We make care aids for older people at home and in care homes, and sell them through dealers who install and service them.
We want a table-top care robot: a small standing figure with a screen for its face, which talks with its user, makes video calls and calls for help.

1. Volume: 1,000 a year.
2. The screen shows eight touch tiles at once in landscape, four by two, each at least 40 mm wide and 40 mm high.
3. The screen's centre is 380 to 480 mm above the table, for a seated user.
4. The base stands inside a 320 mm circle, without its lead. The whole figure is at most 620 mm tall and 430 mm wide.
5. One carer can carry it: at most 7.5 kg with its adapter.
6. A 10 N push of a finger anywhere on the screen must not tip it, nor move the top of the screen by more than 1.5 mm.
7. It stands on a 10 degree slope, facing any way.
8. People will pick it up by an arm. Each arm must take 65 N upward.
9. It sees its user, and hears and is heard at 3 m in a living room, also while it is speaking.
10. It runs from the 12 V, 3 A adapter that we stock, which ends in a 5.5 x 2.5 mm barrel plug with plus on the centre pin. It draws at most 26 W.
11. It stands in bedrooms, so it makes no running noise.
12. Nothing on it may pinch or strike a user.
13. It is used indoors at 5 to 35 °C, and shipped and stored at -20 to +55 °C.
14. A dealer can reach all electronics with hand tools and without marking the outside.
15. No screws show from the front or the sides, and the body and arms show no seams.

The designer's answer:

## What a finger and a grabbing hand ask for

The tiles set the screen. A 7 inch 16:9 panel is 155 mm wide, so its tiles are 39 mm and too narrow. A 9.7 inch 4:3 panel is 197 x 148 mm and gives tiles of 49 x 74 mm. With its window centred 432 mm over the table, the window's top is at 508 mm.

Three load cases follow:

- **Push:** 10 N x 0.508 m = 5.1 N m tips the robot backward.
- **Lift by an arm:** 65 N upward, at worst at the arm's outside, 194 mm from the middle.
- **Heat:** plastic grows more than steel, which matters between a tall shell and whatever stands inside it.

## A figure that stands still

| Choice | Option | Result |
|---|---|---|
| Movement | Driven neck or arms | Adds gaps that can pinch, and noise; no need asks for it |
| | **All fixed** | Chosen |
| Load path | Plastic body carries head and arms | The 5 mm neck plate below, made in ABS, would see 115 MPa; ABS yields near 40 |
| | **Steel support inside a loose shell** | Chosen |
| Feet on a 119 mm radius | Four | Tipping line at 84 mm: 5.5 kg x 9.81 x 0.084 = 4.5 N m, which tips |
| | Six | 103 mm: 5.6 N m, little margin |
| | **Eight, a pair at the rear** | 110 mm: 5.9 N m, chosen |

The feet sums take a light robot of 5.5 kg with its weight in the middle. The face is at the front, which helps against a backward push. There are no driven axes, so no motors, gears or bearings. Only the power rocker moves, under a finger.

## Metal from the table to the screen

Two straight posts, 16 mm across with 2 mm walls, join two 6 mm sole plates to a 5 mm neck plate. Four M6 bolts pass through the base plate and 51 mm spacers into the soles, so their clamp force runs through steel.

The posts are 225 mm long between plates, with 2 x 2,200 mm⁴ of section. Their bending moves the screen's top by 0.3 mm at 10 N. With the plates, brackets and feet I estimate 0.9 mm.

The neck plate has three bent arms:

- **A lug** rises through a slot in the head's floor. Two dowels and four M5 screws hold a flanged steel bracket on it, and the bracket carries the face.
- **Two tabs** cross to the shoulders close under the head, which overhangs them. In a lift the moment at a post is 65 N x 152 mm = 9.9 N m. Across the post's hole 20.7 mm of width remains, or 86 mm³, so the stress is 115 MPa against 235.

Each arm is bonded round an aluminium block, held under its tab by a dowel and two M4 screws. At 2.2 kN each, the 22 mm deep joint opens at 4.4 kN x 22 mm / 6 = 16.1 N m. The lift puts 65 N x 69 mm = 4.5 N m on it. A sideways pull at the arm's tip sets the depth: it opens the joint at 16.1 N m / 0.157 m = 103 N, 1.6 times the robot's weight. A 15 mm joint would open at 70 N, little above that weight. At the post, 103 N x 0.148 m = 15.2 N m bends the neck plate, so the stress is 177 MPa against 235.

## A body that may grow

Between -20 and +55 °C the torso's 232 mm grows on the steel by up to 232 x 78e-6 x 35 = 0.6 mm above its size at 20 °C. Fixed at both ends, it would strain its filled and painted seam. So it is held only at the soles, by elastic polyurethane in a 1 mm gap. Under the neck, four hollow saddles slide on rubber pads round the posts. The rim stands 1.5 mm under the head's floor.

## A face that closes without visible screws

The bezel, glass, display and a 2 mm aluminium carrier form one group in the face panel, with foam on both sides of the display. Four 100 mm pillars reach from the face to wells in the head's back, where M3 screws draw the face onto the shell's rim. Its skirt enters the shell as a tongue, with about 0.3 mm to the wall, and four grooved ribs limit how far the cheeks spread.

Two 5 W speakers face sideways, away from the four microphones under the screen. Each has a closed box of about 0.4 litres and a 74-hole grille. Through the 3 mm holes the speakers' screw heads could be glimpsed, so black acoustic cloth is stuck across the gasket behind each grille. The gasket is laminated from two foam rings, 7 and 3 mm thick: the cloth lies on the wider one, and the narrower one seals round it. The microphones stand 35 mm apart, and a voice board gets an echo reference from the amplifier.

A fan would be heard, so 30 slots in the rear cover (about 3,300 mm²) and a heat sink cool the head.

## Pieces and how they are made

| Pieces | Material | Process |
|---|---|---|
| Pedestal drum and top, torso halves, arm halves, head shell, rear cover, face panel | ABS, painted | Injection moulding |
| Bezel, speaker boxes | ABS | Injection moulding |
| Base plate, hatch, sole plates | Steel S235, 2 to 6 mm | Laser cutting |
| Neck plate, head bracket | Steel S235, 5 and 2 mm | Laser cutting, bending |
| Posts, spacers | Steel S235 tube | Sawing, turning |
| Carrier, baffles | Aluminium 5052-H32, 2 mm | Laser cutting; baffles bent |
| Shoulder blocks | Aluminium 6061-T6 | Sawing, milling |
| Camera and port rings | Aluminium 6061-T6 | Turning |
| Power and microphone boards | FR4 | Etching, reflow |
| Gaskets, seals, meshes, grille cloths | Foam, EPDM, fabric | Die cutting |
| Microphone boots | Silicone tube | Slicing |

Thermoforming can't give the shells their ribs, wells and tongues. Printing 1,000 sets would mean sanding every large skin. Moulding asks for draft and for thin ribs behind painted skins. The torso and arms therefore split at the middle plane, where a lip locates the halves. One arm is the other turned round, so two moulds make all four arm halves.

Bought parts include the display and touch glass, Android main board, voice board, camera, speakers, jack, switch, connectors, fasteners and a printed warning label.

## Power and leads

26 W at 12 V is 2.2 A. The jack bears 5 A, the harness plugs 3 A, and a 2.5 A fuse guards those plugs against a stronger adapter. The harness runs up one post. Its plug is 9.4 mm across the corners and passes the 12 mm bore after painting. Ties hold it at the hatch and at the head bracket. Inlet, switch and harness have different plugs.

## Assembly and service

1. Weld and coat the support; close the torso round it and gun in the sole bonds. Bond the arms. Fill and paint.
2. Build the pedestal, stick the warning label on it, bolt the figure on, drop the harness through, and close the hatch.
3. Screw on the arms from above, before the head hides the screws.
4. Fit the speakers, with their gaskets and cloth, in the head shell, lower it over the lug, and screw on the bracket.
5. Bench-test the face group, put it in, and draw it home with the pillar screws.
6. Through the rear opening, tighten the bracket screws and plug in the last leads.

A dealer reaches the power board through the hatch and the head through the rear cover. With the pillar and bracket screws out and the leads unplugged, the face comes off forward.

## Check against the brief

| Need | Verdict |
|---|---|
| 1. 1,000 a year | Met by the processes chosen; not costed |
| 2. Tiles | Met: 49 x 74 mm, against at least 40 x 40 |
| 3. Screen height | Met: 432 mm, within 380 to 480 |
| 4. Size | Met: base 286 of 320 mm, height about 563 of 620 mm, width 388 of 430 mm |
| 5. Mass | To be weighed: the pieces sum to an estimated 6.7 kg with adapter, against 7.5 kg |
| 6. Push | Tipping met: 5.9 against 5.1 N m; movement to be tested, estimate 0.9 mm |
| 7. Slope | To be tested: estimate 22 degrees |
| 8. Arm lift | To be tested for the welds and bonds; the neck plate holds at 115 of 235 MPa, and the shoulder joint at 4.5 of 16.1 N m |
| 9. Sight and speech at 3 m | To be tested, with the cloth behind the grilles |
| 10. Supply | Jack and rating met; 26 W isn't shown: main board 8, display 4, speakers 10 and USB parts 2.3 make 24.3 W, which leaves 1.7 W for losses. These have to be worked out and measured, and the volume capped if they are higher |
| 11. Noise | Met: no fan; head temperature at 35 °C to be tested |
| 12. Pinching | Pinching met: nothing is driven. Striking is open: the robot can be pulled over onto its user, see below |
| 13. Temperature | Torso growth met: 0.6 of 1.5 mm. Missed by the plastic face on its aluminium carrier: at -20 °C it shrinks by 144 x 66e-6 x 40 = 0.38 mm at the corner screws, which have 0.3 mm of play, so the carrier's 3.6 mm holes must grow to 4 mm. Bonds and paint to be tested |
| 14. Service | Access met; to be tried by a dealer |
| 15. Looks | Met: no seams show; black cloth hides the speakers' screw heads behind the grilles, and the other screws are at the rear, underneath or under the head |

Weak spots that remain:
- There is no ballast, so the robot is no handhold for someone getting up. Someone will grab it all the same and may fall with it. So a label on the pedestal, in front of the feet, warns against it in 5 mm letters, and the dealers' set-up sheet, still to be written, must forbid any place where the robot is the nearest hold from a bed or chair. Neither stops a hand that reaches out in a fall, so the hazard remains open. The buyer must be asked whether the pedestal may be clamped to the table; the model has no clamp yet.
- The speaker gaskets press the cheeks outward, by an estimated 0.35 mm. How far they creep in warm storage has to be worked out before release; if the gap at the rim grows, the gasket must be softer or the cheeks stiffer.

design.py (build123d, millimetres) builds the pieces and their assembly, and ends with product, the parts list, where each made piece names the folder of its shop programs. Its other words: bodies: what moves as one, the first standing still; joins: how the copies of a body hold; joints: a tree, each at 0 in the pose drawn; holds_by: the pair that keeps a setting, or hand, or load; cables: drawn only; order: each copy with the way it comes from, and how far; show: about six seconds of the product at work; beside: lies by the product; in_place: wound, tied or threaded where it sits; carries: the load of its use; yearly: how many are made in a year; spec: the ratings, loads, sizes and flows of such a product. Part 1 of 3:

FILE: design.py
"""Desktop elderly-care robot: a screen head on a standing figure and a round pedestal. It has no driven axes."""
import functools
import math

from build123d import *


WALL = 3  # of all painted shells
DRAFT, PIN_DRAFT, SEAT_DRAFT = 1, 0.6, 3  # degrees; of walls, of ribs and core pins, and of textured edges, vents and the seats of covers
DEEP_DRAFT = 0.5  # of polished ribs and bosses that run deep behind a skin, whose roots must stay thin
PLAY, FRAME_PLAY = 0.3, 0.8  # between mouldings; between a moulding and what the welded support carries
JOIN_GAP = 0.14  # on each side of what is glued or welded into a hole
UP = (Align.CENTER, Align.CENTER, Align.MIN)
DOWN = (Align.CENTER, Align.CENTER, Align.MAX)

# Pedestal: heights are over the table.
DRUM_R, DRUM_LOW, DRUM_TOP, DRUM_LIP, DRUM_ROUND = 143, 3, 51, 1.4, 1
DECK_R, DECK_Z, DECK_EDGE = 117, 59, 2.5
WARNING_LABEL, WARNING_AT = ((80, 20), 0.2, 2), (0, -88)  # on the deck, in front of the feet
FOOT_D, FOOT_H, FOOT_R, FEET = 20, 5, 119, 8  # a pair of feet takes the push on the screen
KEY, KEY_RIB = 3, 1.8  # the keys that clock the base plate and the top in the drum; the upper one is a thin rib
BASE_D, BASE_T, BASE_SCREW_R, LEDGE_R = 260, 3, 122, 114
BASE_Z = FOOT_H + BASE_T
PORT_PANEL_Y, PORT_PANEL_Z, PORT_PANEL_H, PORT_PANEL_T = 139.4, 26, 30, 2  # flat for the switch and the jack
SWITCH_X, JACK_X, SWITCH_CUT, JACK_PLAY = 11, -14, (19.4, 13), 0.2
POWER_BOARD, POWER_HOLES, POWER_HOLE, POWER_Y = (70, 44), (61, 35), 3.4, 64
HATCH, HATCH_T, HATCH_WINDOW, HATCH_SCREWS, HATCH_TIE_X = (128, 68), 2, (104, 54), (116, 44), -43  # in the base plate
POWER_SOCKETS = {"J1": ("inlet", 14, 15), "J2": ("switch", -14, 15), "J3": ("power", 14, -15)}  # for the jack, the switch and the harness
BOARD_T, STANDOFF_H = 1.6, 8

# Torso: rows from the sole to the neck, which guide one smooth skin for each side.
# height at the centreline, height at the flank, inner x, outer x, depth of its oval to the front and to the back
TORSO = [
    (50, 50, 23, 69, 41, 42),
    (70, 72, 17, 87, 59, 56),
    (92, 97, 15, 99, 71, 61),
    (113, 123, 14, 106, 80.5, 64.5),
    (121, 136, 12, 109, 84.5, 66.5),
    (123, 143, -17, 110.5, 87, 67.5),
    (126, 150, -42, 111.5, 89, 69),
    (136, 158, -60, 112.5, 91.5, 70.5),
    (154, 170, -60, 114, 94.5, 73),
    (178, 187, -60, 115.5, 97.5, 76),
    (207, 210, -60, 116, 97, 77),
    (241, 242, -60, 112, 89, 74),
    (280, 280, -60, 103, 74, 65),
    (315, 315, -60, 90, 55, 52),
]
LEG_X, THIGH = 48.5, 55  # a leg rounds off toward its inner x over the width of the thigh
SEAM_LEAN = 1.5  # draft of the halves at their seam
LIP, LIP_H = (1.6, 2.8), 2  # the lip that locates two halves: from and to under the skin, and its height
FRONT, BACK = -1, 1

# Arm: height, inner x, outer x, half depth.
ARM = [(145, 143, 149, 3), (145, 130, 162, 17), (155, 119, 179, 32), (179, 119, 192, 40), (215, 119, 196, 42), (255, 115, 185, 39), (292, 107, 163, 33), (336, 95, 129, 21)]

# Steel support in the torso
TUBE_D, TUBE_WALL, TUBE_X = 16, 2, 42  # two straight posts; the harness runs inside one
TUBE_END, TUBE_CHAMFER = (15, 4.5), 0.3  # both ends are turned down, and the plates stop on their shoulders
SOLE, SOLE_T, SOLE_BOLTS = (41, 53), 6, 35
SPACER_D, SPACER_WALL = 12, 2.5
NECK_Z, NECK_T, NECK_WINDOW = 295, 5, 22
TUBE_LOW = DECK_Z + SOLE_T - TUBE_END[1]
TUBE_L = NECK_Z - NECK_T + TUBE_END[1] - TUBE_LOW
HARNESS_D, HARNESS_HOLE, TIE_SLOT = 3.5, 19, (3, 5)
BUSH_FLANGE, BUSH_L, BUSH_BORE, BUSH_TIGHT = (14.5, 1.5), 8, 9.5, 0.1
TAB_X, TAB_RISE, TAB_L, TAB_W, SHOULDER_AT, SHOULDER_SCREWS = 78, 15, 59, 36, 47.5, 25  # the neck plate's tabs reach the arms close under the head
BLOCK, PEGS, PEG_D, PEG_IN, PEG_RIB = (80, 35, 22), (22, 68), 10, 6, (19, 1.4)  # the block's depth keeps the joint shut when an arm's tip is pulled sideways
BLOCK_THREAD, BLOCK_DRILL, BLOCK_CHAMFER, KEY_HOLE = 11.5, 14, 0.5, 10
BLOCK_PILOT, BLOCK_HOLES = (4.1, 5), (38, 52)  # takes the tab's dowel; they lighten the block
TAB_BARE = 25  # both faces of each tab's end, and the block's end, are masked from powder and paint: the shoulder is clamped metal on metal
SHOULDER_SCREW, SHOULDER_WASHER = "ISO4762 M4x16", (9, 4, 0.8)  # 2.2 N m; the conical washer is drawn pressed flat
TAB = Pos(TAB_X, 0, NECK_Z - NECK_T / 2) * Rot(0, -TAB_RISE, 0)
SHOULDER = TAB * Pos(SHOULDER_AT, 0, -NECK_T / 2) * Rot(0, 90, 0)
SIDES = [Rot(0, 0, 0), Rot(0, 0, 180)]

# The torso touches no steel. It is fixed by an elastic bond at the soles, and slides on rubber pads under the neck
TORSO_PLAY, TORSO_GROWTH = 1, 0.7  # round the sole plates and the tabs; how far its rim rises on the steel in 40 K
SOLE_BEAD, BEAD_SLOPE = 3, 35  # the adhesive's fillet on a leg's floor, from the plate's edge
PAD, PAD_GAP, PAD_SQUEEZE = (22, TUBE_D, 25), 1, 0.3  # two half shells on each post: outside, bore, length
SADDLE_Z, SADDLE_D, SADDLE_WALL, SADDLE_SPAN = 273, 20, 1, (5.5, 75)  # hollow bosses of both halves bear on the pads; from and to, off the seam

# Head. Its own frame is seen from behind: y is up along the face, z runs back from the bezel's front.
FACE_Y, FACE_Z, FACE_TILT = -80, 430, 4
HEAD_PLANE = Plane((0, FACE_Y, FACE_Z), x_dir=(-1, 0, 0), z_dir=(0, math.cos(math.radians(FACE_TILT)), -math.sin(math.radians(FACE_TILT))))
# depth, half width, height over and under the centre, fullness
HEAD = [(6, 159, 134, 134, 3.1), (45, 158, 132.5, 133.2, 3.1), (95, 156.5, 126, 132, 3), (135, 154, 118, 130, 2.9), (157, 143, 107, 118, 2.9), (165, 120, 88, 94, 3.1), (166, 98, 72, 72, 3.5)]
RIM_Z, HEAD_DEPTH = HEAD[0][0], HEAD[-1][0]
RIM_BEVEL = (1.7, 7)  # the white band round the face: across, and deep
RIM_WALL, RIM_FADE = 3.6, 0.25  # the wall grows toward the rim over this share of the skin, for the face's seat
GRILLE_Z, GRILLE_HOLE = 70, 3
GRILLE = [(33, 20), (26.5, 18), (20, 15), (14, 12), (8, 8)]  # radius and holes of each ring
COVER, COVER_R, COVER_T, COVER_LEDGE, COVER_SCREWS = (176, 116), 20, 2.5, 6, (90, 105)
VENT, VENT_PITCH, VENT_ROWS, VENT_FIELD_Y = (44, 2.5), (52, 6), 5, 29
WELL_D, WELL_WALL, WELL_FLOOR, WELL_CUP = 8, 2, 2.5, (10.4, 6.8, 3)  # screw wells in the back; the cup that catches a pillar: mouth, seat, depth

# Face: depth, and inset from the outline of the head's rim; outside, and the room behind it.
FACE = [(6, 2.2), (3.8, 2.8), (2.2, 8), (1, 16), (0.6, 27)]
FACE_ROOM = [(17, 5.7), (9, 5.85), (5.6, 6), (4.8, 10), (4, 17), (3.6, 26)]
FACE_BACK = FACE_ROOM[-1][0]
# The face's skirt is a tongue. It goes between the shell's wall and the fingers of four ribs, which keep the cheeks from spreading
SKIRT = [(5, 3.9), (13, 4.15), (16, 4.75)]  # its outside, which ends in a lead-in
FINGER = [(7.5, 7), (13.5, 6.05), (16.5, 5.95)]  # a finger's ramp and land, down to the groove's floor
RIB_INSET, RIB_T, RIB_END, RIB_TURN = 8, 1.1, 150, 18.5  # the ribs pass over and under each speaker's gasket, so many degrees from the level
GUIDE = [(4.4, 4.3), (16, 4.45), (24, 7.2)]  # the ramps on the skirt that lead the crown and the chin onto it
GUIDE_INSET, GUIDE_T, GUIDE_TURN = 8.4, 1.3, 76
GATE_TAB, GATE_TAB_Y = (14, 1.5), -123  # the face is filled through this tab, behind the chin
BEZEL, BEZEL_R, BEZEL_T = (245, 181), 10, 2.5
WINDOW, WINDOW_Y = (201, 152), 2.5
CAMERA_Y, CAMERA_RING = 109, (21, 15.5, 18.5)  # outside, bore, spigot
PORT_Y, PORT_PITCH, PORT_RING = -109, 35, (14, 7.5, 10)
RING_FRONT, RING_SEAT, RING_END, RING_CHAMFER, RING_LEAD = -0.8, 1.5, 4.6, 0.5, 0.3

# Behind the face
GLASS, GLASS_T, LCD, LCD_T, LCD_SOCKET_Y = (216, 166), 1.5, (210, 164), 5.5, 68
GASKET, GASKET_WINDOW, GASKET_T, GASKET_GAP = (210, 162), (202, 153), 2, 1.35  # the foam is squeezed by a third
GLASS_Z = BEZEL_T + GASKET_GAP
LCD_BACK = GLASS_Z + GLASS_T + LCD_T
CARRIER_Z, CARRIER_T, CARRIER, CARRIER_CORNER, CARRIER_EAR = LCD_BACK + GASKET_GAP, 2, (284, 186), (28, 33), 12
CARRIER_WINDOW, SIDE_WINDOW, SIDE_WINDOW_AT = (96, 60), (22, 100), (86, -16)  # they lighten it and air the display's back
CARRIER_BACK = CARRIER_Z + CARRIER_T
FRAME, FRAME_WALL, FRAME_H, FACE_OPENING = (217.6, 167.6), 1.7, 7, (237, 172)  # the bezel's frame round the glass
BEZEL_SCREWS, BAR_SCREWS, BEZEL_BOSS, FACE_SCREWS = (229.5, 120), (76, 174), 5.8, (268, 52)  # the bezel is screwed at its sides and along its long bars
PILLARS, PILLAR_L, PILLAR_AF, PILLAR_THREAD = (172, 198), 100, 5.5, (6, 10)  # they draw the face onto the shell's rim; length of the stud and of the tapped end
PILLAR_DRAW = 0.3  # the shell's back springs in by so much, which keeps the rim shut
WELL_Z = CARRIER_BACK + PILLAR_L + PILLAR_DRAW
BAFFLE_X, BAFFLE_T, BAFFLE_LEAN, BAFFLE_NECK = 146.4, 2, 2, 76  # each speaker stands on a baffle, whose foot is screwed into the shell
BAFFLE_FOOT, BAFFLE_FOOT_X, BAFFLE_SEAT_Z, BAFFLE_SCREWS = (28, 138), 118, 134, (16, 126)
SPEAKER_W, SPEAKER_CUT, SPEAKER_PITCH, SPEAKER_HOLE, SPEAKER_FLANGE, SPEAKER_TRAY, SPEAKER_DEEP = 52, 48, 42, 3.4, 0.8, 18, 32
MAGNET_D, MAGNET_BORE, MAGNET_T, POLE_PLATE_T, SPEAKER_TAG_X = 40, 20, 8, 3, 3
BOX, BOX_R, BOX_RIM, BOX_DEPTH, BOX_WALL, BOX_LEAD_Y = (86, 100), 10, 5, 57, 2, -17  # 0.4 litres behind each speaker
BOX_POST_D, BOX_POST_TAPER, BOX_PILOT_L = 8, 6, 11
# Low-force EPDM foam, 5 kPa at most when pressed to between 6 and 7.5, so that it puts no more than 6 N on a cheek
SPEAKER_GASKET, SPEAKER_GASKET_LAP = (82, 72, 10), 1.8  # outside, bore, thickness; it is pressed straight onto the shell
GRILLE_CLOTH, GRILLE_CLOTH_AT = (76, 0, 0.3), 7  # stuck on a step in the gasket, at this height in it; the foam round the cloth seals on the shell
FLANGE_SEAL_D, FLANGE_SEAL_HOLE, FLANGE_SEAL_T, FLANGE_SEAL_GAP = 69, 3, 1, 0.8
BOARD_Z = CARRIER_Z + STANDOFF_H
MAIN_BOARD, MAIN_HOLES, MAIN_Y, CHIP_H, SINK = (120, 80), (110, 70), 18, 1.5, (40, 40, 20)
MAIN_SOCKETS = {"display": ("display", 0, 24), "camera": ("usb", -34, 32), "touch": ("usb", 34, 32), "voice": ("usb", -20, -33),
                "supply": ("power", 20, -33), "left speaker": ("speaker", -40, -22), "right speaker": ("speaker", 40, -22), "echo out": ("echo", 0, -34)}
AERIAL_JACK, ANTENNA, ANTENNA_AT, ANTENNA_Z = (-50, 16), (40, 8, 0.3), (-48, 110), 4.4
VOICE_BOARD, VOICE_HOLES, VOICE_Y = (70, 30), (62, 22), -46
VOICE_SOCKETS = {"usb": ("usb", -20, 0), "microphones": ("mic", 18, 0), "echo in": ("echo", 0, 10)}
TOUCH_BOARD, TOUCH_AT, TOUCH_SLOT_X = (32, 20), (90, LCD_SOCKET_Y), 58
CAMERA_BOARD, CAMERA_SCREWS, CAMERA_Z, PANE, PANE_SEAT = (38, 20), 32, 16, (16.4, 1), 16.6
MIC_BOARD, MIC_Z, MIC_SOCKET_X, MIC_D, MIC_H, MIC_PINS = (156, 18), 10.5, 68, 6, 5, 2.54
BOOT, MESH_D, MESH_T, CAMERA_GASKET = (9.6, 5.6, 6.6), 13, 0.3, (16, 10, 3)
# The head bracket is a channel that widens upward. Its post, bar and screws are measured inward from a flange's outside, and along it.
BRACKET_T, BRACKET_FOOT, BRACKET_LEAN, BRACKET_L, BRACKET_FLANGE = 2, (36, -124), 15, 180, 20
BRACKET_POST, BRACKET_BAR, BRACKET_SCREWS = 20, 62, ((12, 80), (12, 170))
BRACKET_STANDOFF, BRACKET_SETTING, BRACKET_TIE_Y = 16, 3, -71  # its slots let the head settle on the neck plate
BRACKET_Z = CARRIER_Z + BRACKET_STANDOFF
# The neck plate's lug rises through the head's floor and takes the bracket's screws from the front.
LUG_Z, LUG_W, LUG_TOP, LUG_PLAY = BRACKET_Z + BRACKET_T, 60, -84, 1.5
NECK_SCREWS, NECK_SCREW_Y, DOWEL, DOWEL_X = (38, 22), -103, (4, 8), 22
# Keyed wire-to-board connectors, a kind of its own for each job: poles in a row, pitch, length, width, height, hole in the board.
CONNECTORS = {"inlet": (2, 3.96, 7.9, 8.5, 10.9, 1.7), "switch": (3, 2.5, 9.9, 5.8, 7, 0.95), "power": (2, 2.5, 7.4, 5.8, 7, 1), "speaker": (2, 2, 5.9, 4.5, 6, 0.75),
              "echo": (3, 2, 7.9, 4.5, 6, 0.75), "usb": (4, 2, 9.9, 4.5, 6, 0.75), "mic": (6, 2, 13.9, 4.5, 6, 0.75), "display": (15, 2, 32, 6, 6, 0.75)}
PLUG_NAMES = {"inlet": "Inlet plug", "switch": "Switch plug", "power": "Power plug", "speaker": "Speaker plug", "echo": "Echo plug", "usb": "USB plug", "mic": "Microphone plug", "display": "Display plug"}
SOCKET_NAMES = {"J1": "Inlet socket", "J2": "Switch socket", "J3": "Power socket"}
PLUG_GRIP, PLUG_TIGHT = 2.5, 0.04

# The mains adapter lies on the table, and its leads are drawn short
ADAPTER, ADAPTER_AT, ADAPTER_TURN = (96, 44, 30), (188, 186), 40
INLET, MAINS_PLUG, MAINS_PLUG_AT = (17, 8.2), (24, 22, 14), (10, 66)

# Standard parts. Screws: thread, length, head diameter, head height, recess.
SCREWS = {"ISO7045 M3x6": (3, 6, 5.6, 2.4, "cross"), "ISO7045 M3x8": (3, 8, 5.6, 2.4, "cross"), "ISO7380 M3x5": (3, 5, 5.7, 1.65, 2), "ISO7380 M4x8": (4, 8, 7.6, 2.2, 2.5),
          "ISO7380 M4x10": (4, 10, 7.6, 2.2, 2.5), "ISO4762 M4x16": (4, 16, 7, 4, 3), "ISO7380 M5x8": (5, 8, 9.5, 2.75, 3), "ISO7380 M6x60": (6, 60, 10.5, 3.3, 4),
          "TAPPING 2.2x6.5": (2.2, 6.5, 4.2, 1.8, "cross"), "TAPPING 2.9x9.5": (2.9, 9.5, 5.5, 2.4, "cross"), "TAPPING 2.9x13": (2.9, 13, 5.5, 2.4, "cross")}
CLEAR = {2.2: 2.6, 2.9: 3.6, 3: 3.6, 4: 4.8, 5: 5.8, 6: 7}  # ISO 273, coarse
PILOT = {2.2: 1.7, 2.9: 2.3}
INSERT_L = {3: 5, 4: 6}
STANDOFF_D = {3: 4.2, 4: 7.1}
SWITCH_L, SWITCH_W, SWITCH_RIM, SWITCH_BODY, SWITCH_TAB, SWITCH_TABS = 21, 15, 2, (18.9, 12.7, 12.5), (0.8, 4.8, 7.5), (0, 7)
ROCKER_TILT, ROCKER_PIVOT, ROCKER_R = 10, SWITCH_RIM / 2, 8.3
JACK_D, JACK_FLATS, JACK_L, JACK_FLANGE, JACK_MOUTH, JACK_NUT = 12, 11, 14, (13.8, 2), (6.3, 10), (14, 4.3)
JACK_PIN, JACK_TAG, JACK_TAGS = 2.45, (2.2, 0.4, 4.5), [(0, 0), (0, -4), (0, 4)]  # tags: centre pin (plus), sleeve, and a break contact that stays free


def grid(size, y=0):
    return [(i * size[0] / 2, y + j * size[1] / 2) for i in (1, -1) for j in (1, -1)]


def ring_of(radius, count, start=0):
    return [(radius * math.cos(a), radius * math.sin(a)) for a in (math.radians(start + 360 * k / count) for k in range(count))]


SOLE_BOLT_SPOTS = grid((2 * LEG_X, SOLE_BOLTS))
FOOT_SPOTS = ring_of(FOOT_R, FEET, 180 / FEET)
TUBE_SPOTS = [(TUBE_X, 0), (-TUBE_X, 0)]
NECK_SCREW_SPOTS = grid(NECK_SCREWS, NECK_SCREW_Y)
DOWEL_SPOTS = [(i * DOWEL_X, NECK_SCREW_Y) for i in (1, -1)]
BRACKET_EDGE = Pos(*BRACKET_FOOT) * Rot(0, 0, -BRACKET_LEAN)
BRACKET_SCREW_SPOTS = [(i * x, y) for i in (1, -1) for x, y, _ in ((BRACKET_EDGE * Pos(-inward, along)).position for inward, along in BRACKET_SCREWS)]
BEZEL_SCREW_SPOTS = grid(BEZEL_SCREWS) + grid(BAR_SCREWS)
FOOT_SCREW_SPOTS = [(BAFFLE_FOOT_X + x, y) for x, y in grid(BAFFLE_SCREWS)]
BAFFLE_SCREW_SPOTS = [(i * x, i * y) for i in (1, -1) for x, y in FOOT_SCREW_SPOTS]
SPEAKER_SCREW_SPOTS = grid((SPEAKER_PITCH, SPEAKER_PITCH))
BASE_SCREW_SPOTS = ring_of(BASE_SCREW_R, 6)
HATCH_SCREW_SPOTS = grid(HATCH_SCREWS, POWER_Y)
FACE_SCREW_SPOTS = [(i * FACE_SCREWS[0] / 2, j * FACE_SCREWS[1]) for i in (1, -1) for j in (1, 0, -1)]
FACE_INSERT_SPOTS = FACE_SCREW_SPOTS + grid(PILLARS)
BOARD_SCREW_SPOTS = grid(MAIN_HOLES, MAIN_Y) + grid(VOICE_HOLES, VOICE_Y)
PORT_XS = [(k - 1.5) * PORT_PITCH for k in range(4)]
MIC_SCREW_XS = [-PORT_PITCH, 0, PORT_PITCH]
CAMERA_SCREW_SPOTS = [(i * CAMERA_SCREWS / 2, CAMERA_Y) for i in (1, -1)]
GRILLE_SPOTS = [(0, 0)] + [spot for ring in GRILLE for spot in ring_of(*ring, 180)]
PORT_PANEL = Plane((0, PORT_PANEL_Y, PORT_PANEL_Z), x_dir=(-1, 0, 0), z_dir=(0, math.cos(math.radians(DRAFT)), -math.sin(math.radians(DRAFT))))
NECK_IN_HEAD = HEAD_PLANE.location.inverse() * Pos(0, 0, NECK_Z)
LUG = Plane(NECK_IN_HEAD.inverse() * Pos(0, 0, LUG_Z))  # its front, in the neck plate's frame
SHOULDER_SEATS = [side * TAB * Pos(SHOULDER_AT, i * SHOULDER_SCREWS / 2, NECK_T / 2) for side in SIDES for i in (1, -1)]
SHOULDER_DOWELS = [side * TAB * Pos(SHOULDER_AT, 0, NECK_T / 2) for side in SIDES]
KEY_WAYS = [HEAD_PLANE.location.inverse() * seat for seat in SHOULDER_SEATS]


# ---------------------------------------------------------------- sculpted skins

def slope(degrees):
    return math.tan(math.radians(degrees))


def between(rows, v):
    """The row at v (0 to 1) on the cubic spline that the given rows guide."""
    rows = [[2 * a - b for a, b in zip(rows[0], rows[1])], *rows, [2 * a - b for a, b in zip(rows[-1], rows[-2])]]
    s = v * (len(rows) - 3)
    k = min(max(int(s), 0), len(rows) - 4)
    t = s - k
    weights = ((1 - t) ** 3, 3 * t**3 - 6 * t * t + 4, -3 * t**3 + 3 * t * t + 3 * t + 1, t**3)
    return [sum(w * size for w, size in zip(weights, column)) / 6 for column in zip(*rows[k:k + 4])]


def oval(turn, full):
    """A point of the unit oval: fullness 2 is a circle, 3 a pillow."""
    c, s = math.cos(turn), math.sin(turn)
    r = (abs(c) ** full + abs(s) ** full) ** (-1 / full)
    return r * c, r * s


def steps(start, end, count):
    return [start + (end - start) * k / count for k in range(count + 1)]


def torso_point(side, u, v):
    """u runs from the flank over the front or back to the inside of the leg, v from the sole to the neck."""
    z_mid, z_flank, x0, x1, front, back = between(TORSO, v)
    middle, half = (x0 + x1) / 2, (x1 - x0) / 2
    x = middle + half * math.cos(math.pi * u)
    thigh = 1 - max(1 - (x - x0) / THIGH, 0) ** 3
    y = math.copysign(front if side == FRONT else back, math.sin(math.pi * u)) * math.sqrt(abs((1 - (x / x1) ** 2) * thigh))
    x -= y * slope(SEAM_LEAN) * math.cos(math.pi * u) ** 5
    return Vector(x, side * y, z_mid + (z_flank - z_mid) * (1 - (1 - (x / x1) ** 2) ** 3 + (y / 100 + 0.1) ** 2 / 2))  # the belly's rows rise to the hips


def arm_point(side, u, v):
    """u runs from the outside of the arm to its inside, which is flatter; v from the tip to the root."""
    z, x0, x1, depth = between(ARM, v)
    c, s = oval(math.pi * u, 2.2 - 0.2 * math.cos(math.pi * u))
    return Vector((x0 + x1) / 2 + c * ((x1 - x0) / 2 - s * depth * slope(SEAM_LEAN)), side * s * depth, z + s * depth * slope(SEAM_LEAN) * (1 - v) ** 4)


def head_point(u, v):
    """u runs round the head, v from the rim to the back."""
    z, half, over, under, full = between(HEAD, v)
    c, s = oval(2 * math.pi * (u + 0.25), full)
    return Vector(half * c, (over + under) / 2 * s + (over - under) / 2, z)


def under_skin(point, u, v, depth):
    """The point that lies depth under the skin."""
    e = 1e-4
    return point(u, v) + (point(u, v + e) - point(u, v - e)).cross(point(u + e, v) - point(u - e, v)).normalized() * depth


def skin(point, us, vs, depth=0.0, closed=False):
    """A loft through the sections of a skin, or of the room depth under it; both ends are flat."""
    wires = []
    for v in vs:
        points = [under_skin(point, u, v, depth) for u in us]
        if v in (vs[0], vs[-1]):
            level = sum(p.Z for p in points) / len(points)
            points = [Vector(p.X, p.Y, level) for p in points]
        if closed:
            wires.append(Wire([Edge.make_spline(points[:-1], periodic=True, parameters=list(range(len(us))))]))
        else:
            wires.append(Wire([Edge.make_spline(points, parameters=list(range(len(us)))), Edge.make_line(points[-1], points[0])]))
    return Solid.make_loft(wires)


@functools.cache
def torso_skin(side, depth=0):
    return skin(functools.partial(torso_point, side), steps(-0.06, 1.06, 20), steps(0, 1, 39), side * depth)


@functools.cache
def arm_skin(side, depth=0):
    return skin(functools.partial(arm_point, side), steps(-0.08, 1.08, 14), steps(0, 1, 21), side * depth)


@functools.cache
def head_skin(depth=0):
    return skin(head_point, steps(0, 1, 40), steps(-0.02 if depth else 0, 1, 18), depth, closed=True)


def head_room():
    """The room in the head's shell, whose wall grows toward the rim."""
    def point(u, v):
        return under_skin(head_point, u, v, WALL + (RIM_WALL - WALL) * max(1 - v / RIM_FADE, 0))
    return skin(point, steps(0, 1, 40), steps(-0.02, 1, 18), closed=True)


def rim_section(u):
    """The plane across the head's rim at u, in which a point is given by its depth and its inset."""
    e, at = 1e-4, head_point(u, 0)
    return Plane((at.X, at.Y, 0), x_dir=(0, 0, 1), z_dir=head_point(u - e, 0) - head_point(u + e, 0))


def rim_sections(turn):
    """Four of them, so many degrees over and under the level on both sides."""
    return [rim_section(angle / 360 - 0.25) for angle in (turn, -turn, 180 + turn, 180 - turn)]


def pillow(rows, count):
    """The face's outline lofted through rows of depth and inset."""
    return skin(lambda u, v: rim_section(u).from_local_coords(tuple(between(rows, v))), steps(0, 1, 40), steps(0, 1, count), closed=True)


@functools.cache
def head_seat():
    """The room that the head's underside takes out of the torso and the arms, with its flat land."""
    outline = [HEAD_PLANE.from_local_coords(under_skin(head_point, u, 0.37, -FRAME_PLAY - PLAY)) for u in steps(0, 1, 60)[:-1]]
    with BuildPart() as seat:
        with BuildSketch(Plane.XZ):
            with BuildLine():
                Spline([(p.X, p.Z) for p in outline], periodic=True)
            make_face()
        extrude(amount=150, both=True)
        split(bisect_by=Plane.XY.offset(NECK_Z - FRAME_PLAY), keep=Keep.TOP)
    return seat.part


def seam(point, runs, depths):
    """Strips on the seam of two halves, between two depths under the skin; each run is u, first v, last v."""
    strips = []
    for u, first, last in runs:
        a, b = ([under_skin(point, u, v, FRONT * depth) for v in steps(first, last, 24)] for depth in depths)
        a, b = (Edge.make_spline([(p.X, 0, p.Z) for p in line]) for line in (a, b))
        strips.append(Face(Wire([a, Edge.make_line(a @ 1, b @ 1), b, Edge.make_line(b @ 0, a @ 0)])))
    return strips


def lips(point, runs):
    return [Solid.extrude(strip, (0, LIP_H, 0)) for strip in seam(point, runs, LIP)]


def rebates(point, runs):
    longer = [(u, first - 0.004, last + 0.004) for u, first, last in runs]
    return [Pos(0, -1, 0) * Solid.extrude(strip, (0, 1 + LIP_H + PLAY, 0)) for strip in seam(point, longer, (LIP[0] - PLAY, WALL + 1))]


# ---------------------------------------------------------------- features that several pieces share

def boss(d, base, top, hole=0, floor=None):
    """A drafted boss along z, d across at its top, cored down to floor."""
    with BuildPart() as post:
        with Locations((0, 0, base)):
            Cone(d / 2 + (top - base) * slope(DRAFT), d / 2, top - base, align=UP)
        if hole:
            with Locations((0, 0, floor)):
                Cone(hole / 2 - (top - floor) * slope(PIN_DRAFT), hole / 2, top - floor, align=UP, mode=Mode.SUBTRACT)
    return post.part


def rib(outline, thickness, free_end):
    """A rib whose outline lies in the xy plane. It has that thickness at x = free_end, and is drafted from there along x."""
    root = max((x for x, _ in outline), key=lambda x: abs(x - free_end))
    tip, base = thickness / 2, thickness / 2 + abs(root - free_end) * slope(DEEP_DRAFT)
    with BuildPart() as part:
        with BuildSketch():
            Polygon(*outline, align=None)
        extrude(amount=2 * base, both=True)
        with BuildSketch(Plane.XZ):
            Polygon((free_end, tip), (free_end, -tip), (root, -base), (root, base), align=None)
        extrude(amount=20, both=True, mode=Mode.INTERSECT)
    return part.part


def bent_section(midline, thickness):
    """The section of a sheet along its middle line, bent at an inner radius of one thickness."""
    with BuildSketch() as section:
        with BuildLine():
            FilletPolyline(*midline, radius=1.5 * thickness)
        trace(line_width=thickness)
    return section.sketch


def tie_slots():
    """A cable tie passes through both, round the harness."""
    with BuildSketch() as slots:
        with GridLocations(HARNESS_D + TIE_SLOT[0], 0, 2, 1):
            RectangleRounded(*TIE_SLOT, 0.6)
    return slots.sketch


def pin_xs(kind):
    poles, pitch = CONNECTORS[kind][:2]
    return [(k - (poles - 1) / 2) * pitch for k in range(poles)]


def shroud(kind):
    """A connector's socket housing with its keyway, standing on z = 0."""
    _, _, length, width, height, _ = CONNECTORS[kind]
    with BuildPart() as housing:
        Box(length, width, height, align=UP)
        with Locations((0, 0, 2)):
            Box(length - 1.6, width - 1.6, height, align=UP, mode=Mode.SUBTRACT)
        with Locations((0, -width / 2, 2)):
            Box(2, 2, height, align=UP, mode=Mode.SUBTRACT)
    return housing.part


# ---------------------------------------------------------------- pedestal

def make_pedestal_drum():
    def wall_r(z, inset=0):
        return DRUM_R - inset - (DRUM_TOP - z) * slope(DRAFT)

    shelf, floor, ledge, well = DRUM_TOP - DECK_EDGE, DRUM_LOW + WALL, BASE_Z + WALL, BASE_D / 2 + 0.4
    with BuildPart() as drum:
        with BuildSketch(Plane.XZ) as profile:
            Polygon((wall_r(DRUM_LOW), DRUM_LOW), (DRUM_R, DRUM_TOP), (DRUM_R - DRUM_LIP, DRUM_TOP), (DRUM_R - DRUM_LIP - 0.1, shelf), (wall_r(shelf, WALL), shelf),
                    (wall_r(floor, WALL), floor), (well + WALL + 0.1, floor), (well + WALL, ledge), (LEDGE_R, ledge), (LEDGE_R + 0.1, BASE_Z), (well, BASE_Z), (well + 0.2, DRUM_LOW), align=None)
            chamfer(profile.vertices().group_by(Axis.Y)[0].sort_by(Axis.X)[-1], 0.8)
            fillet(profile.vertices().sort_by(Axis.X)[-1], DRUM_ROUND)
        revolve(axis=Axis.Z)
        with Locations(BASE_SCREW_SPOTS):  # bosses for the base plate
            add(boss(10, ledge - 1, ledge + 5))
        with Locations([(x, y, BASE_Z) for x, y in BASE_SCREW_SPOTS]):
            Cylinder(2.5, 10, align=UP, mode=Mode.SUBTRACT)
        with Locations(PORT_PANEL):
            with Locations((0, (PORT_PANEL_H + floor - PORT_PANEL_Z) / 2 - 6.5, -PORT_PANEL_T)):
                Box(50, PORT_PANEL_H / 2 + WALL + PORT_PANEL_Z - floor + 1, PORT_PANEL_T + 0.5, align=UP)
            with Locations((0, PORT_PANEL_H / 2, 0)):
                Box(80, 50, 10, align=(Align.CENTER, Align.MAX, Align.MIN), mode=Mode.SUBTRACT)
        add(port_pins(), mode=Mode.SUBTRACT)
        with BuildSketch(Plane.XY.offset(FOOT_H)):  # the base plate's key
            with Locations((0, -well)):
                Rectangle(KEY, 2 * KEY)
        extrude(amount=BASE_T + 0.5, taper=-PIN_DRAFT)
        with BuildSketch(Plane.XY.offset(shelf - PLAY)):  # the top's key stands on the panel
            with Locations((0, DRUM_R - WALL - 0.5)):
                Rectangle(KEY_RIB, KEY)
        extrude(amount=-2 * KEY, taper=-PIN_DRAFT)
    return drum.part


def port_pins():
    """The openings for the rocker switch and for the DC jack, whose two flats keep it from turning."""
    with BuildPart() as pins:
        with BuildSketch(PORT_PANEL):
            with Locations((JACK_X, 0)):
                Circle((JACK_D + JACK_PLAY) / 2)
                Rectangle(2 * JACK_D, JACK_FLATS + JACK_PLAY, mode=Mode.INTERSECT)
            with Locations((SWITCH_X, 0)):
                Rectangle(*SWITCH_CUT)
        extrude(amount=PORT_PANEL_T + 1, both=True)
    return pins.part


def make_pedestal_top():
    rim, shelf, skirt = DRUM_R - DRUM_LIP - 0.1 - PLAY, DRUM_TOP - DECK_EDGE, DRUM_R - WALL - 0.1 - PLAY
    under = DECK_Z - WALL
    with BuildPart() as top:
        with BuildSketch(Plane.XZ) as profile:
            Polygon((0, DECK_Z), (DECK_R, DECK_Z), (rim, DRUM_TOP), (rim, shelf), (skirt, shelf), (skirt - 0.1, shelf - 3), (skirt - 1.9, shelf - 3),
                    (skirt - 2, shelf + 0.6), (DECK_R - 0.5, under), (0, under), align=None)
            fillet(profile.vertices().filter_by_position(Axis.X, DECK_R - 1, DECK_R + 1), 30)
        revolve(axis=Axis.Z)
        with BuildSketch(Plane.XY.offset(under + 0.5)):  # ribs
            with PolarLocations(98, 12, 15):
                Rectangle(36, 1.7)
        extrude(amount=-3, taper=PIN_DRAFT)
        with BuildSketch(Plane.XZ):
            with Locations((80, under + 0.5)):
                Trapezoid(1.7, 3, 90 - PIN_DRAFT, rotation=180, align=(Align.CENTER, Align.MIN))
        revolve(axis=Axis.Z)
        with BuildSketch(Plane.XY.offset(shelf)):  # the notch for the drum's key
            with Locations((0, skirt)):
                Rectangle(KEY_RIB + PLAY, 2 * KEY)
        extrude(amount=-KEY - 1, taper=-DRAFT, mode=Mode.SUBTRACT)
        with Locations([(x, y, DECK_Z) for x, y in SOLE_BOLT_SPOTS]):
            Hole(SPACER_D / 2 + PLAY)
        with Locations((TUBE_X, 0, DECK_Z)):
            Hole(TUBE_D / 2)
    return top.part


def make_base_plate():
    with BuildPart() as plate:
        with BuildSketch():
            Circle(BASE_D / 2)
            for d, spots in ((CLEAR[4], BASE_SCREW_SPOTS), (CLEAR[6], SOLE_BOLT_SPOTS), (3, HATCH_SCREW_SPOTS)):
                with Locations(spots):
                    Circle(d / 2, mode=Mode.SUBTRACT)
            with Locations((0, POWER_Y)):
                RectangleRounded(*HATCH_WINDOW, 4, mode=Mode.SUBTRACT)
            with Locations((0, -BASE_D / 2)):  # the notch for the drum's key
                RectangleRounded(KEY + 2 * PLAY, 2 * (KEY + PLAY), 0.6, mode=Mode.SUBTRACT)
        extrude(amount=BASE_T)
    return plate.part


def make_hatch():
    """Carries the power board, and opens the way to its fuse, the switch, the jack and the harness."""
    with BuildPart() as hatch:
        with BuildSketch():
            RectangleRounded(*HATCH, 6)
            for d, spots in ((CLEAR[3], grid(HATCH_SCREWS)), (STANDOFF_D[3], grid(POWER_HOLES))):
                with Locations(spots):
                    Circle(d / 2, mode=Mode.SUBTRACT)
            with Locations((HATCH_TIE_X, 0)):
                add(tie_slots(), mode=Mode.SUBTRACT)
        extrude(amount=HATCH_T)
    return hatch.part


def make_spacer():
    with BuildPart() as spacer:
        with BuildSketch():
            Circle(SPACER_D / 2)
            Circle(SPACER_D / 2 - SPACER_WALL, mode=Mode.SUBTRACT)
        extrude(amount=DECK_Z - BASE_Z)
    return spacer.part


def make_power_board():
    with BuildPart() as board:
        with BuildSketch():
            RectangleRounded(*POWER_BOARD, 2)
            with Locations(grid(POWER_HOLES)):
                Circle(POWER_HOLE / 2, mode=Mode.SUBTRACT)
            for kind, x, y in POWER_SOCKETS.values():
                with Locations([(x + pin, y) for pin in pin_xs(kind)]):
                    Circle(CONNECTORS[kind][5] / 2, mode=Mode.SUBTRACT)
        extrude(amount=BOARD_T)
    return board.part


# ---------------------------------------------------------------- support, torso and arms

def make_sole_plate():
    with BuildPart() as plate:
        with BuildSketch():
            SlotOverall(SOLE[1], SOLE[0], rotation=90)
            with Locations((0, SOLE_BOLTS / 2), (0, -SOLE_BOLTS / 2)):
                Circle(6 / 2, mode=Mode.SUBTRACT)  # M6
            with Locations((TUBE_X - LEG_X, 0)):
                Circle(TUBE_END[0] / 2 + JOIN_GAP, mode=Mode.SUBTRACT)
        extrude(amount=SOLE_T)
    return plate.part


def make_support_tube():
    end_d, end_l = TUBE_END
    with BuildPart() as tube:
        Cylinder(end_d / 2, TUBE_L, align=UP)
        with Locations((0, 0, end_l)):
            Cylinder(TUBE_D / 2, TUBE_L - 2 * end_l, align=UP)
        Hole(TUBE_D / 2 - TUBE_WALL)
        rings = tube.edges().filter_by(GeomType.CIRCLE).group_by(Axis.Z)
        chamfer([*rings[0], *rings[-1]], TUBE_CHAMFER)
    return tube.part


def make_neck_plate():
    """Its lug carries the head. Its two tabs carry the arms, and the whole robot when it is lifted by one."""
    tip, top = (TAB * Pos(TAB_L, 0)).position - Vector(0, 0, NECK_Z), LUG.from_local_coords((0, LUG_TOP, NECK_T / 2))
    knee = (top.Y - (top.Z + NECK_T / 2) * slope(FACE_TILT), -NECK_T / 2)
    with BuildPart() as plate:
        with BuildSketch(Plane.XZ):
            add(bent_section([(-tip.X, tip.Z), (-TAB_X, -NECK_T / 2), (TAB_X, -NECK_T / 2), (tip.X, tip.Z)], NECK_T))
        extrude(amount=TAB_W / 2, both=True)
        with BuildSketch(Plane.YZ):
            add(bent_section([(0, -NECK_T / 2), knee, (top.Y, top.Z)], NECK_T))
        extrude(amount=LUG_W / 2, both=True)
        fillet([e for e in plate.edges().filter_by(Axis.Z) if abs(abs(e.center().X) - LUG_W / 2) < 0.1], 12)
        fillet([e for e in plate.edges().filter_by(Axis((0, 0, 0), LUG.z_dir)) if e.center().Z > top.Z - 0.1], 3)
        with Locations(TUBE_SPOTS):
            Hole(TUBE_END[0] / 2 + JOIN_GAP)
        Hole(NECK_WINDOW / 2)  # the support hangs by it for coating
        with BuildSketch(LUG):
            for d, spots in ((5, NECK_SCREW_SPOTS), (DOWEL[0], DOWEL_SPOTS)):  # M5, and reamed
                with Locations(spots):
                    Circle(d / 2)
        extrude(amount=NECK_T, mode=Mode.SUBTRACT)
        with BuildSketch(*[Plane(Pos(0, 0, -NECK_Z) * side * TAB) for side in SIDES]):
            with Locations([(SHOULDER_AT, i * SHOULDER_SCREWS / 2) for i in (1, -1)]):
                Circle(CLEAR[4] / 2)
            with Locations((SHOULDER_AT, 0)):
                Circle(DOWEL[0] / 2)  # reamed
        extrude(amount=NECK_T, both=True, mode=Mode.SUBTRACT)
    return plate.part


def tab_notch(play):
    """The notch for a tab of the neck plate, in the rims of the torso and the arm."""
    y, floor, top = TAB_W / 2 + play, -NECK_T / 2 - FRAME_PLAY, NECK_T / 2 + 9
    with BuildPart() as notch:
        with BuildSketch(Plane(TAB * Plane.YZ.location)):
            Polygon((y, floor), (y, top), (-y, top), (-y, floor), (0, floor - y * slope(DRAFT)), align=None)
        extrude(amount=SHOULDER_AT)
    return notch.part


def under_sole(side, rise):
    """All that lies under a level in the sole of one half, which rises toward the toe or the heel for draft."""
    return Pos(0, 0, DECK_Z + rise) * Rot(side * PIN_DRAFT, 0, 0) * Solid.make_box(300, 200, 30, Plane((-150, -100, -30)))


def sole_opening(more=0):
    """Each leg ends in a floor, whose opening leaves a bond line all round the sole plate."""
    with BuildPart() as opening:
        with BuildSketch(Plane.XY.offset(DECK_Z - 1)):
            with Locations((LEG_X, 0)):
                SlotOverall(SOLE[1] + 2 * (TORSO_PLAY + more), SOLE[0] + 2 * (TORSO_PLAY + more), rotation=90)
        extrude(amount=WALL + 2)
    return opening.part


def make_sole_bond():
    """The adhesive that fills the gap round a sole plate and ends in a fillet on the leg's floor."""
    with BuildPart() as bond:
        with BuildSketch(Plane.XY.offset(WALL)):
            SlotOverall(SOLE[1] + 2 * SOLE_BEAD, SOLE[0] + 2 * SOLE_BEAD, rotation=90)
        extrude(amount=SOLE_T - WALL, taper=BEAD_SLOPE)
        add([Pos(0, 0, -DECK_Z) * under_sole(side, WALL) for side in (FRONT, BACK)], mode=Mode.SUBTRACT)
        with BuildSketch(Plane.XY.offset(2 * PLAY)):
            SlotOverall(SOLE[1] + 2 * TORSO_PLAY, SOLE[0] + 2 * TORSO_PLAY, rotation=90)
        extrude(amount=WALL)
        with BuildSketch():
            SlotOverall(SOLE[1], SOLE[0], rotation=90)
        extrude(amount=SOLE_T, mode=Mode.SUBTRACT)
    return bond.part


def saddle(side):
    """A hollow boss from the skin to a post, whose end is coped to the rubber pad."""
    start, end = SADDLE_SPAN
    r, length = SADDLE_D / 2, end - start
    with BuildPart() as post:
        with Locations(Plane((TUBE_X, side * start, SADDLE_Z), z_dir=(0, side, 0))):
            Cone(r, r + length * slope(DEEP_DRAFT), length, align=UP)
            Cone(r - SADDLE_WALL, r - SADDLE_WALL - length * slope(DEEP_DRAFT), length, align=UP, mode=Mode.SUBTRACT)
        with Locations((TUBE_X, 0, SADDLE_Z)):
            Cylinder(PAD[0] / 2 - PAD_SQUEEZE, 2 * SADDLE_D, mode=Mode.SUBTRACT)
    return post.part


def torso_half(side):
    point, runs = functools.partial(torso_point, FRONT), [(0, 0.06, 0.94), (1, 0.06, 0.22)]
    with BuildPart() as room:
        add(torso_skin(side, WALL))
        add([under_sole(side, WALL), saddle(side)], mode=Mode.SUBTRACT)
    with BuildPart() as half:
        add(torso_skin(side))
        Box(150, 150, 400, align=(Align.MIN, Align.MAX if side == FRONT else Align.MIN, Align.MIN), mode=Mode.INTERSECT)
        add([under_sole(side, PLAY), room.part], mode=Mode.SUBTRACT)  # the steel soles bear, not the paint
        add(sole_opening(), mode=Mode.SUBTRACT)
        with Locations((0, 0, -TORSO_GROWTH)):
            add([head_seat(), tab_notch(TORSO_PLAY)], mode=Mode.SUBTRACT)
        if side == FRONT:
            add(lips(point, runs))
        else:
            add(rebates(point, runs), mode=Mode.SUBTRACT)
        mirror(about=Plane.YZ)
    return half.part


def make_torso_front():
    return torso_half(FRONT)


def make_torso_back():
    return torso_half(BACK)


def arm_half(side):
    """One arm is the other turned round, so two moulds make all four halves."""
    point, runs = functools.partial(arm_point, FRONT), [(0, 0.06, 0.94), (1, 0.06, 0.85)]
    tip = PEG_D / 2 - JOIN_GAP - PEG_IN * slope(DRAFT)
    places = [SHOULDER * Pos(x, side * (BLOCK[1] / 2 - PEG_IN)) * Rot(-90 * side, 0, 0) for x in PEGS]
    with BuildPart() as pegs:  # they stand in the shoulder block, which stops on their ribs
        with BuildSketch(*[Plane(place).offset(PEG_IN + JOIN_GAP) for place in places]):
            Rectangle(*PEG_RIB)
        extrude(amount=20, taper=-PIN_DRAFT)
        with Locations(places):
            Cone(tip, tip + 30 * slope(DRAFT), 30, align=UP)
            Cone(PEG_D / 2 - 1.8, PEG_D / 2 - 1.8 - 30 * slope(PIN_DRAFT), 30, align=UP, mode=Mode.SUBTRACT)
    with BuildPart() as room:
        add(arm_skin(side, WALL))
        add(pegs.part, mode=Mode.SUBTRACT)
    with BuildPart() as half:
        add(arm_skin(side))
        split(bisect_by=Plane.XZ, keep=Keep.TOP if side == FRONT else Keep.BOTTOM)
        add(room.part, mode=Mode.SUBTRACT)
        add([head_seat(), tab_notch(FRAME_PLAY)], mode=Mode.SUBTRACT)
        if side == FRONT:
            add(lips(point, runs))
        else:
            add(rebates(point, runs), mode=Mode.SUBTRACT)
    return half.part


def make_arm_lip_half():
    return arm_half(FRONT)


def make_arm_rebate_half():
    return arm_half(BACK)


def make_shoulder_block():
    """Bonded into the arm's root and dowelled and screwed under the neck plate's tab."""
    with BuildPart() as block:
        Box(*BLOCK, align=(Align.MIN, Align.CENTER, Align.CENTER))
        chamfer(block.faces().sort_by(Axis.X)[0].edges(), BLOCK_CHAMFER)
        with Locations(Plane.ZY):
            with Locations((0, SHOULDER_SCREWS / 2), (0, -SHOULDER_SCREWS / 2)):
                Hole(2, BLOCK_THREAD)
                Hole(1.65, BLOCK_DRILL)
            CounterSinkHole(BLOCK_PILOT[0] / 2, BLOCK_PILOT[0] / 2 + BLOCK_CHAMFER, BLOCK_PILOT[1], 90)
        with Locations([Plane((x, BLOCK[1] / 2, 0), z_dir=(0, 1, 0)) for x in (*PEGS, *BLOCK_HOLES)]):
            CounterSinkHole(PEG_D / 2, PEG_D / 2 + BLOCK_CHAMFER, counter_sink_angle=90)
    return block.part


# ---------------------------------------------------------------- head

def neck_land(rise):
    """All that lies under the level land at the neck, in the head's frame."""
    return NECK_IN_HEAD * Solid.make_box(400, 400, 30, Plane((-200, -200, rise - 30)))


def well(more):
    """The bore of a screw well, grown all round."""
    start, r = WELL_Z + WELL_FLOOR - more, WELL_D / 2 + more
    return Solid.make_cone(r, r + (HEAD_DEPTH - start) * slope(DRAFT), HEAD_DEPTH - start, Plane.XY.offset(start))


def finger_rib():
    """It runs back until the wall takes it in. Its front end is grooved for the face's skirt."""
    front, floor = FINGER[0][0], FINGER[-1][0]
    return rib([*FINGER, (floor, 0), (RIB_END, 0), (RIB_END, RIB_INSET + (RIB_END - front) * slope(DEEP_DRAFT)), (front, RIB_INSET)], RIB_T, front)

def head_tub():
    """The head shell as its cavity and core form it."""
    ledge, (mouth, seat, cup), (across, deep) = HEAD_DEPTH - COVER_T, WELL_CUP, RIM_BEVEL
    well_l, boss_l = HEAD_DEPTH - WELL_Z + cup, HEAD_DEPTH - BAFFLE_SEAT_Z
    with BuildPart() as posts:  # the wells for the face's pillars, and the bosses for the baffles
        with Locations([(x, y, WELL_Z - cup) for x, y in grid(PILLARS)]):
            Cone(WELL_D / 2 + WELL_WALL, WELL_D / 2 + WELL_WALL + well_l * slope(DRAFT), well_l, align=UP)
            Cone(mouth / 2, seat / 2, cup, align=UP, mode=Mode.SUBTRACT)
            Cylinder(CLEAR[3] / 2, cup + WELL_FLOOR + 1, align=UP, mode=Mode.SUBTRACT)
        with Locations([(x, y, BAFFLE_SEAT_Z) for x, y in BAFFLE_SCREW_SPOTS]):
            Cone(3.8, 3.8 + boss_l * slope(PIN_DRAFT), boss_l, align=UP)
            Cylinder(2, INSERT_L[3], align=UP, mode=Mode.SUBTRACT)
            Cone(2, 2 - boss_l * slope(PIN_DRAFT), boss_l, align=UP, mode=Mode.SUBTRACT)
    with BuildPart() as room:
        add(head_room())
        add([neck_land(WALL), posts.part], mode=Mode.SUBTRACT)
        with Locations(rim_sections(RIB_TURN)):
            add(finger_rib(), mode=Mode.SUBTRACT)
        with BuildSketch(Plane.XY.offset(ledge - COVER_T)):  # the cover's ledge
            RectangleRounded(COVER[0] + 5, COVER[1] + 5, COVER_R + 2.5)
        extrude(amount=WALL + 1, taper=-SEAT_DRAFT, mode=Mode.SUBTRACT)
    with BuildPart() as bevel:
        with Locations((0, 0, RIM_Z + deep / 2)):
            Box(400, 400, 2 * deep)
        add(pillow([(RIM_Z + (1 + k) * deep, -k * across) for k in (-2, 1)], 1), mode=Mode.SUBTRACT)
    with BuildPart() as tub:
        add(head_skin())
        add([bevel.part, neck_land(0), room.part], mode=Mode.SUBTRACT)
        with Locations(grid(PILLARS)):
            add(well(0), mode=Mode.SUBTRACT)
        with BuildSketch(Plane.XY.offset(ledge)):
            RectangleRounded(COVER[0] + 2 * PLAY, COVER[1] + 2 * PLAY, COVER_R + PLAY)
        extrude(amount=WALL, taper=-SEAT_DRAFT, mode=Mode.SUBTRACT)
        with BuildSketch(Plane.XY.offset(ledge)):
            RectangleRounded(COVER[0] - 2 * COVER_LEDGE, COVER[1] - 2 * COVER_LEDGE, COVER_R - COVER_LEDGE)
        extrude(amount=-2 * WALL, taper=-DRAFT, mode=Mode.SUBTRACT)
        with Locations([(x, y, ledge) for x, y in grid(COVER_SCREWS)]):
            Cone(4.2, 4.3, 6.5, align=DOWN)
            Cylinder(2, 6.5, align=DOWN, mode=Mode.SUBTRACT)
    return tub.part


LUG_SLOT = (LUG_W + 2 * LUG_PLAY, 2 * NECK_T + 2 * LUG_PLAY)  # it also clears the inside of the lug's bend
LUG_SLOT_PLANE = Plane((0, 2 * WALL - HEAD[0][3], LUG_Z + NECK_T), x_dir=(1, 0, 0), z_dir=(0, -1, 0))


def lug_pin():
    """The slot in the head's floor that passes over the neck plate's lug."""
    with BuildPart() as pin:
        with BuildSketch(LUG_SLOT_PLANE):
            RectangleRounded(*LUG_SLOT, LUG_PLAY)
        extrude(amount=3 * WALL, taper=-DRAFT)
    return pin.part


def grille_pins(side):
    """The holes of the speaker grille in one side."""
    with BuildPart() as pins:
        with BuildSketch(Plane.YZ.offset(side * HEAD[0][1])):
            with Locations([(y, GRILLE_Z + z) for z, y in GRILLE_SPOTS]):
                Circle(GRILLE_HOLE / 2)
        extrude(amount=-side * 7)
    return pins.part


def make_head_shell():
    with BuildPart() as shell:
        add(head_tub())
        add([grille_pins(1), grille_pins(-1), lug_pin()], mode=Mode.SUBTRACT)
        with BuildSketch(Plane(NECK_IN_HEAD)):  # for the harness
            with Locations((TUBE_X, 0)):
                Circle(HARNESS_HOLE / 2)
        extrude(amount=2 * WALL, both=True, mode=Mode.SUBTRACT)
        with Locations(KEY_WAYS):  # the shoulder screws come out through these
            Cylinder(KEY_HOLE / 2, 20, align=UP, mode=Mode.SUBTRACT)
    return shell.part


def make_rear_cover():
    """Vents the head and opens it for service."""
    outside = Plane.XY.offset(COVER_T)
    with BuildPart() as cover:
        with BuildSketch(outside):
            RectangleRounded(*COVER, COVER_R)
        extrude(amount=-COVER_T, taper=SEAT_DRAFT)
        with BuildSketch(outside):
            with Locations(grid(COVER_SCREWS)):
                Circle(CLEAR[3] / 2)
            with Locations((0, VENT_FIELD_Y), (0, -VENT_FIELD_Y)):
                with GridLocations(*VENT_PITCH, 3, VENT_ROWS):
                    SlotOverall(*VENT)
        extrude(amount=-COVER_T, taper=-SEAT_DRAFT, mode=Mode.SUBTRACT)
        for pitch, count, size in (((VENT_PITCH[0], 0), (2, 1), (1.4, COVER[1] - 20)), ((0, 16), (1, 2), (COVER[0] - 20, 1.4))):  # ribs
            with BuildSketch():
                with GridLocations(*pitch, *count):
                    Rectangle(*size)
            extrude(amount=-3, taper=DRAFT)
    return cover.part


def make_head_bracket():
    """Its bar is screwed to the neck plate's lug, and its two flanged posts carry the face."""
    t = BRACKET_T
    corners = [(2 * t, 0), (2 * t, BRACKET_L), (BRACKET_POST, BRACKET_L), (BRACKET_POST, BRACKET_BAR)]
    right = [(x, y) for x, y, _ in ((BRACKET_EDGE * Pos(-inward, along)).position for inward, along in corners)]
    with BuildPart() as bracket:
        with BuildSketch(Plane(BRACKET_EDGE * Plane.XZ.location)):
            add(bent_section([(-3 * t, t / 2), (-t / 2, t / 2), (-t / 2, BRACKET_FLANGE)], t))
        extrude(amount=-BRACKET_L)
        fillet(bracket.edges().group_by(Axis.Z)[-1].group_by(SortBy.LENGTH)[0], 5)
        mirror(about=Plane.YZ)
        with BuildSketch() as web:
            Polygon(*right, *[(-x, y) for x, y in reversed(right)], align=None)
            fillet([v for v in web.vertices() if any(math.dist((abs(v.X), v.Y), corner) < 0.1 for corner in right[2:])], 6)
            for d, spots in ((CLEAR[5], NECK_SCREW_SPOTS), (DOWEL[0] + PLAY, DOWEL_SPOTS)):
                with Locations(spots):
                    Circle(d / 2, mode=Mode.SUBTRACT)
            with Locations(BRACKET_SCREW_SPOTS):
                SlotCenterToCenter(BRACKET_SETTING, CLEAR[4], rotation=90, mode=Mode.SUBTRACT)
            with Locations((0, BRACKET_TIE_Y)):
                add(tie_slots(), rotation=90, mode=Mode.SUBTRACT)
        extrude(amount=t)
    return bracket.part


def make_face_panel():
    root, guide_root, guide_tip = FACE_BACK - 0.5, GUIDE[0][0], GUIDE[-1][0]
    rings = [((0, CAMERA_Y), CAMERA_RING)] + [((x, PORT_Y), PORT_RING) for x in PORT_XS]
    with BuildPart() as face:
        add([pillow(FACE, 16), pillow(SKIRT[:2], 1), pillow(SKIRT[1:], 1)])
        add(pillow(FACE_ROOM, 30), mode=Mode.SUBTRACT)
        with Locations(rim_sections(GUIDE_TURN)):  # the guides
            add(rib([*GUIDE, (guide_tip, GUIDE_INSET), (guide_root, GUIDE_INSET + (guide_tip - guide_root) * slope(DRAFT))], GUIDE_T, guide_tip))
        with BuildSketch(Plane.XY.offset(guide_tip)):  # the gate's tab
            with Locations((0, GATE_TAB_Y)):
                Rectangle(*GATE_TAB)
        extrude(amount=root - guide_tip, taper=-DEEP_DRAFT)
        with BuildSketch(Plane.XY.offset(root)):  # the ledge under the bezel
            RectangleRounded(BEZEL[0] + 5, BEZEL[1] + 5, BEZEL_R + 2.5)
        extrude(amount=2 * BEZEL_T - root, taper=DRAFT)
        with BuildSketch():
            RectangleRounded(BEZEL[0] + 2 * PLAY, BEZEL[1] + 2 * PLAY, BEZEL_R + PLAY)
        extrude(amount=BEZEL_T, taper=SEAT_DRAFT, mode=Mode.SUBTRACT)
        with BuildSketch(Plane.XY.offset(BEZEL_T)):
            RectangleRounded(*FACE_OPENING, 3)
        extrude(amount=WALL, taper=-DRAFT, mode=Mode.SUBTRACT)
        with BuildSketch(Plane.XY.offset(BEZEL_T)):  # room for the bosses of the bezel's long bars
            with Locations(grid(BAR_SCREWS)):
                Circle(BEZEL_BOSS / 2 + 0.5)
        extrude(amount=WALL, taper=-DRAFT, mode=Mode.SUBTRACT)
        for spot, (outside, _, spigot) in rings:
            with Locations(spot):
                add(boss(spigot + 4, root, RING_END))
                Cone(outside / 2 + 0.15 + RING_SEAT * slope(DRAFT), outside / 2 + 0.15, RING_SEAT, align=UP, mode=Mode.SUBTRACT)
                Cone(spigot / 2 + 0.05, spigot / 2 + 0.05 + RIM_Z * slope(PIN_DRAFT), RIM_Z, align=UP, mode=Mode.SUBTRACT)
        with BuildSketch(Plane.XY.offset(ANTENNA_Z)):  # a flat pad for the antenna
            with Locations(ANTENNA_AT):
                RectangleRounded(ANTENNA[0] + 2, ANTENNA[1] + 2, 2)
        extrude(amount=root - ANTENNA_Z, taper=-SEAT_DRAFT)
        with Locations(FACE_INSERT_SPOTS):  # bosses
            add(boss(8, root, CARRIER_Z, 4, FACE_BACK))
            with Locations((0, 0, CARRIER_Z)):
                Cylinder(2, INSERT_L[3], align=DOWN, mode=Mode.SUBTRACT)
        with Locations([(x, PORT_Y) for x in MIC_SCREW_XS]):
            add(boss(4.6, root, MIC_Z, PILOT[2.2], FACE_BACK))
        with Locations((MIC_BOARD[0] / 2 - 2, PORT_Y)):  # backs the microphone board at its socket
            add(boss(2.4, root, MIC_Z))
        with Locations(CAMERA_SCREW_SPOTS):
            add(boss(4.6, root, CAMERA_Z, PILOT[2.2], FACE_BACK))
    return face.part


def make_bezel():
    with BuildPart() as bezel:
        with BuildSketch():
            RectangleRounded(*BEZEL, BEZEL_R)
        extrude(amount=BEZEL_T, taper=SEAT_DRAFT)
        with BuildSketch():
            with Locations((0, WINDOW_Y)):
                RectangleRounded(*WINDOW, 1)
        extrude(amount=BEZEL_T, taper=-SEAT_DRAFT, mode=Mode.SUBTRACT)
        chamfer(bezel.faces().sort_by(Axis.Z)[0].edges(), 0.5)
        with BuildSketch(Plane.XY.offset(BEZEL_T)):  # the frame that locates the glass and stiffens the bars
            RectangleRounded(FRAME[0] + 2 * FRAME_WALL, FRAME[1] + 2 * FRAME_WALL, 1 + FRAME_WALL)
        extrude(amount=FRAME_H, taper=DRAFT)
        with BuildSketch(Plane.XY.offset(BEZEL_T)):
            RectangleRounded(*FRAME, 1)
        extrude(amount=FRAME_H, taper=-DRAFT, mode=Mode.SUBTRACT)
        with Locations(BEZEL_SCREW_SPOTS):
            add(boss(BEZEL_BOSS, BEZEL_T, CARRIER_Z, PILOT[2.9], BEZEL_T))
    return bezel.part


def port_or_camera_ring(outside, bore, spigot):
    with BuildPart() as ring:
        with Locations((0, 0, RING_FRONT)):
            Cylinder(outside / 2, RING_SEAT - RING_FRONT, align=UP)
            Cylinder(spigot / 2, RING_END - RING_FRONT, align=UP)
            Cylinder(bore / 2, RING_END - RING_FRONT, align=UP, mode=Mode.SUBTRACT)
        chamfer(ring.edges().group_by(Axis.Z)[0], RING_CHAMFER)
        chamfer(ring.edges().group_by(Axis.Z)[-1].sort_by(SortBy.RADIUS)[-1], RING_LEAD)
    return ring.part


def make_port_ring():
    return port_or_camera_ring(*PORT_RING)


def make_camera_ring():
    with BuildPart() as ring:
        add(port_or_camera_ring(*CAMERA_RING))
        with Locations((0, 0, RING_SEAT)):  # the window's seat
            Cylinder(PANE_SEAT / 2, RING_END, align=UP, mode=Mode.SUBTRACT)
    return ring.part
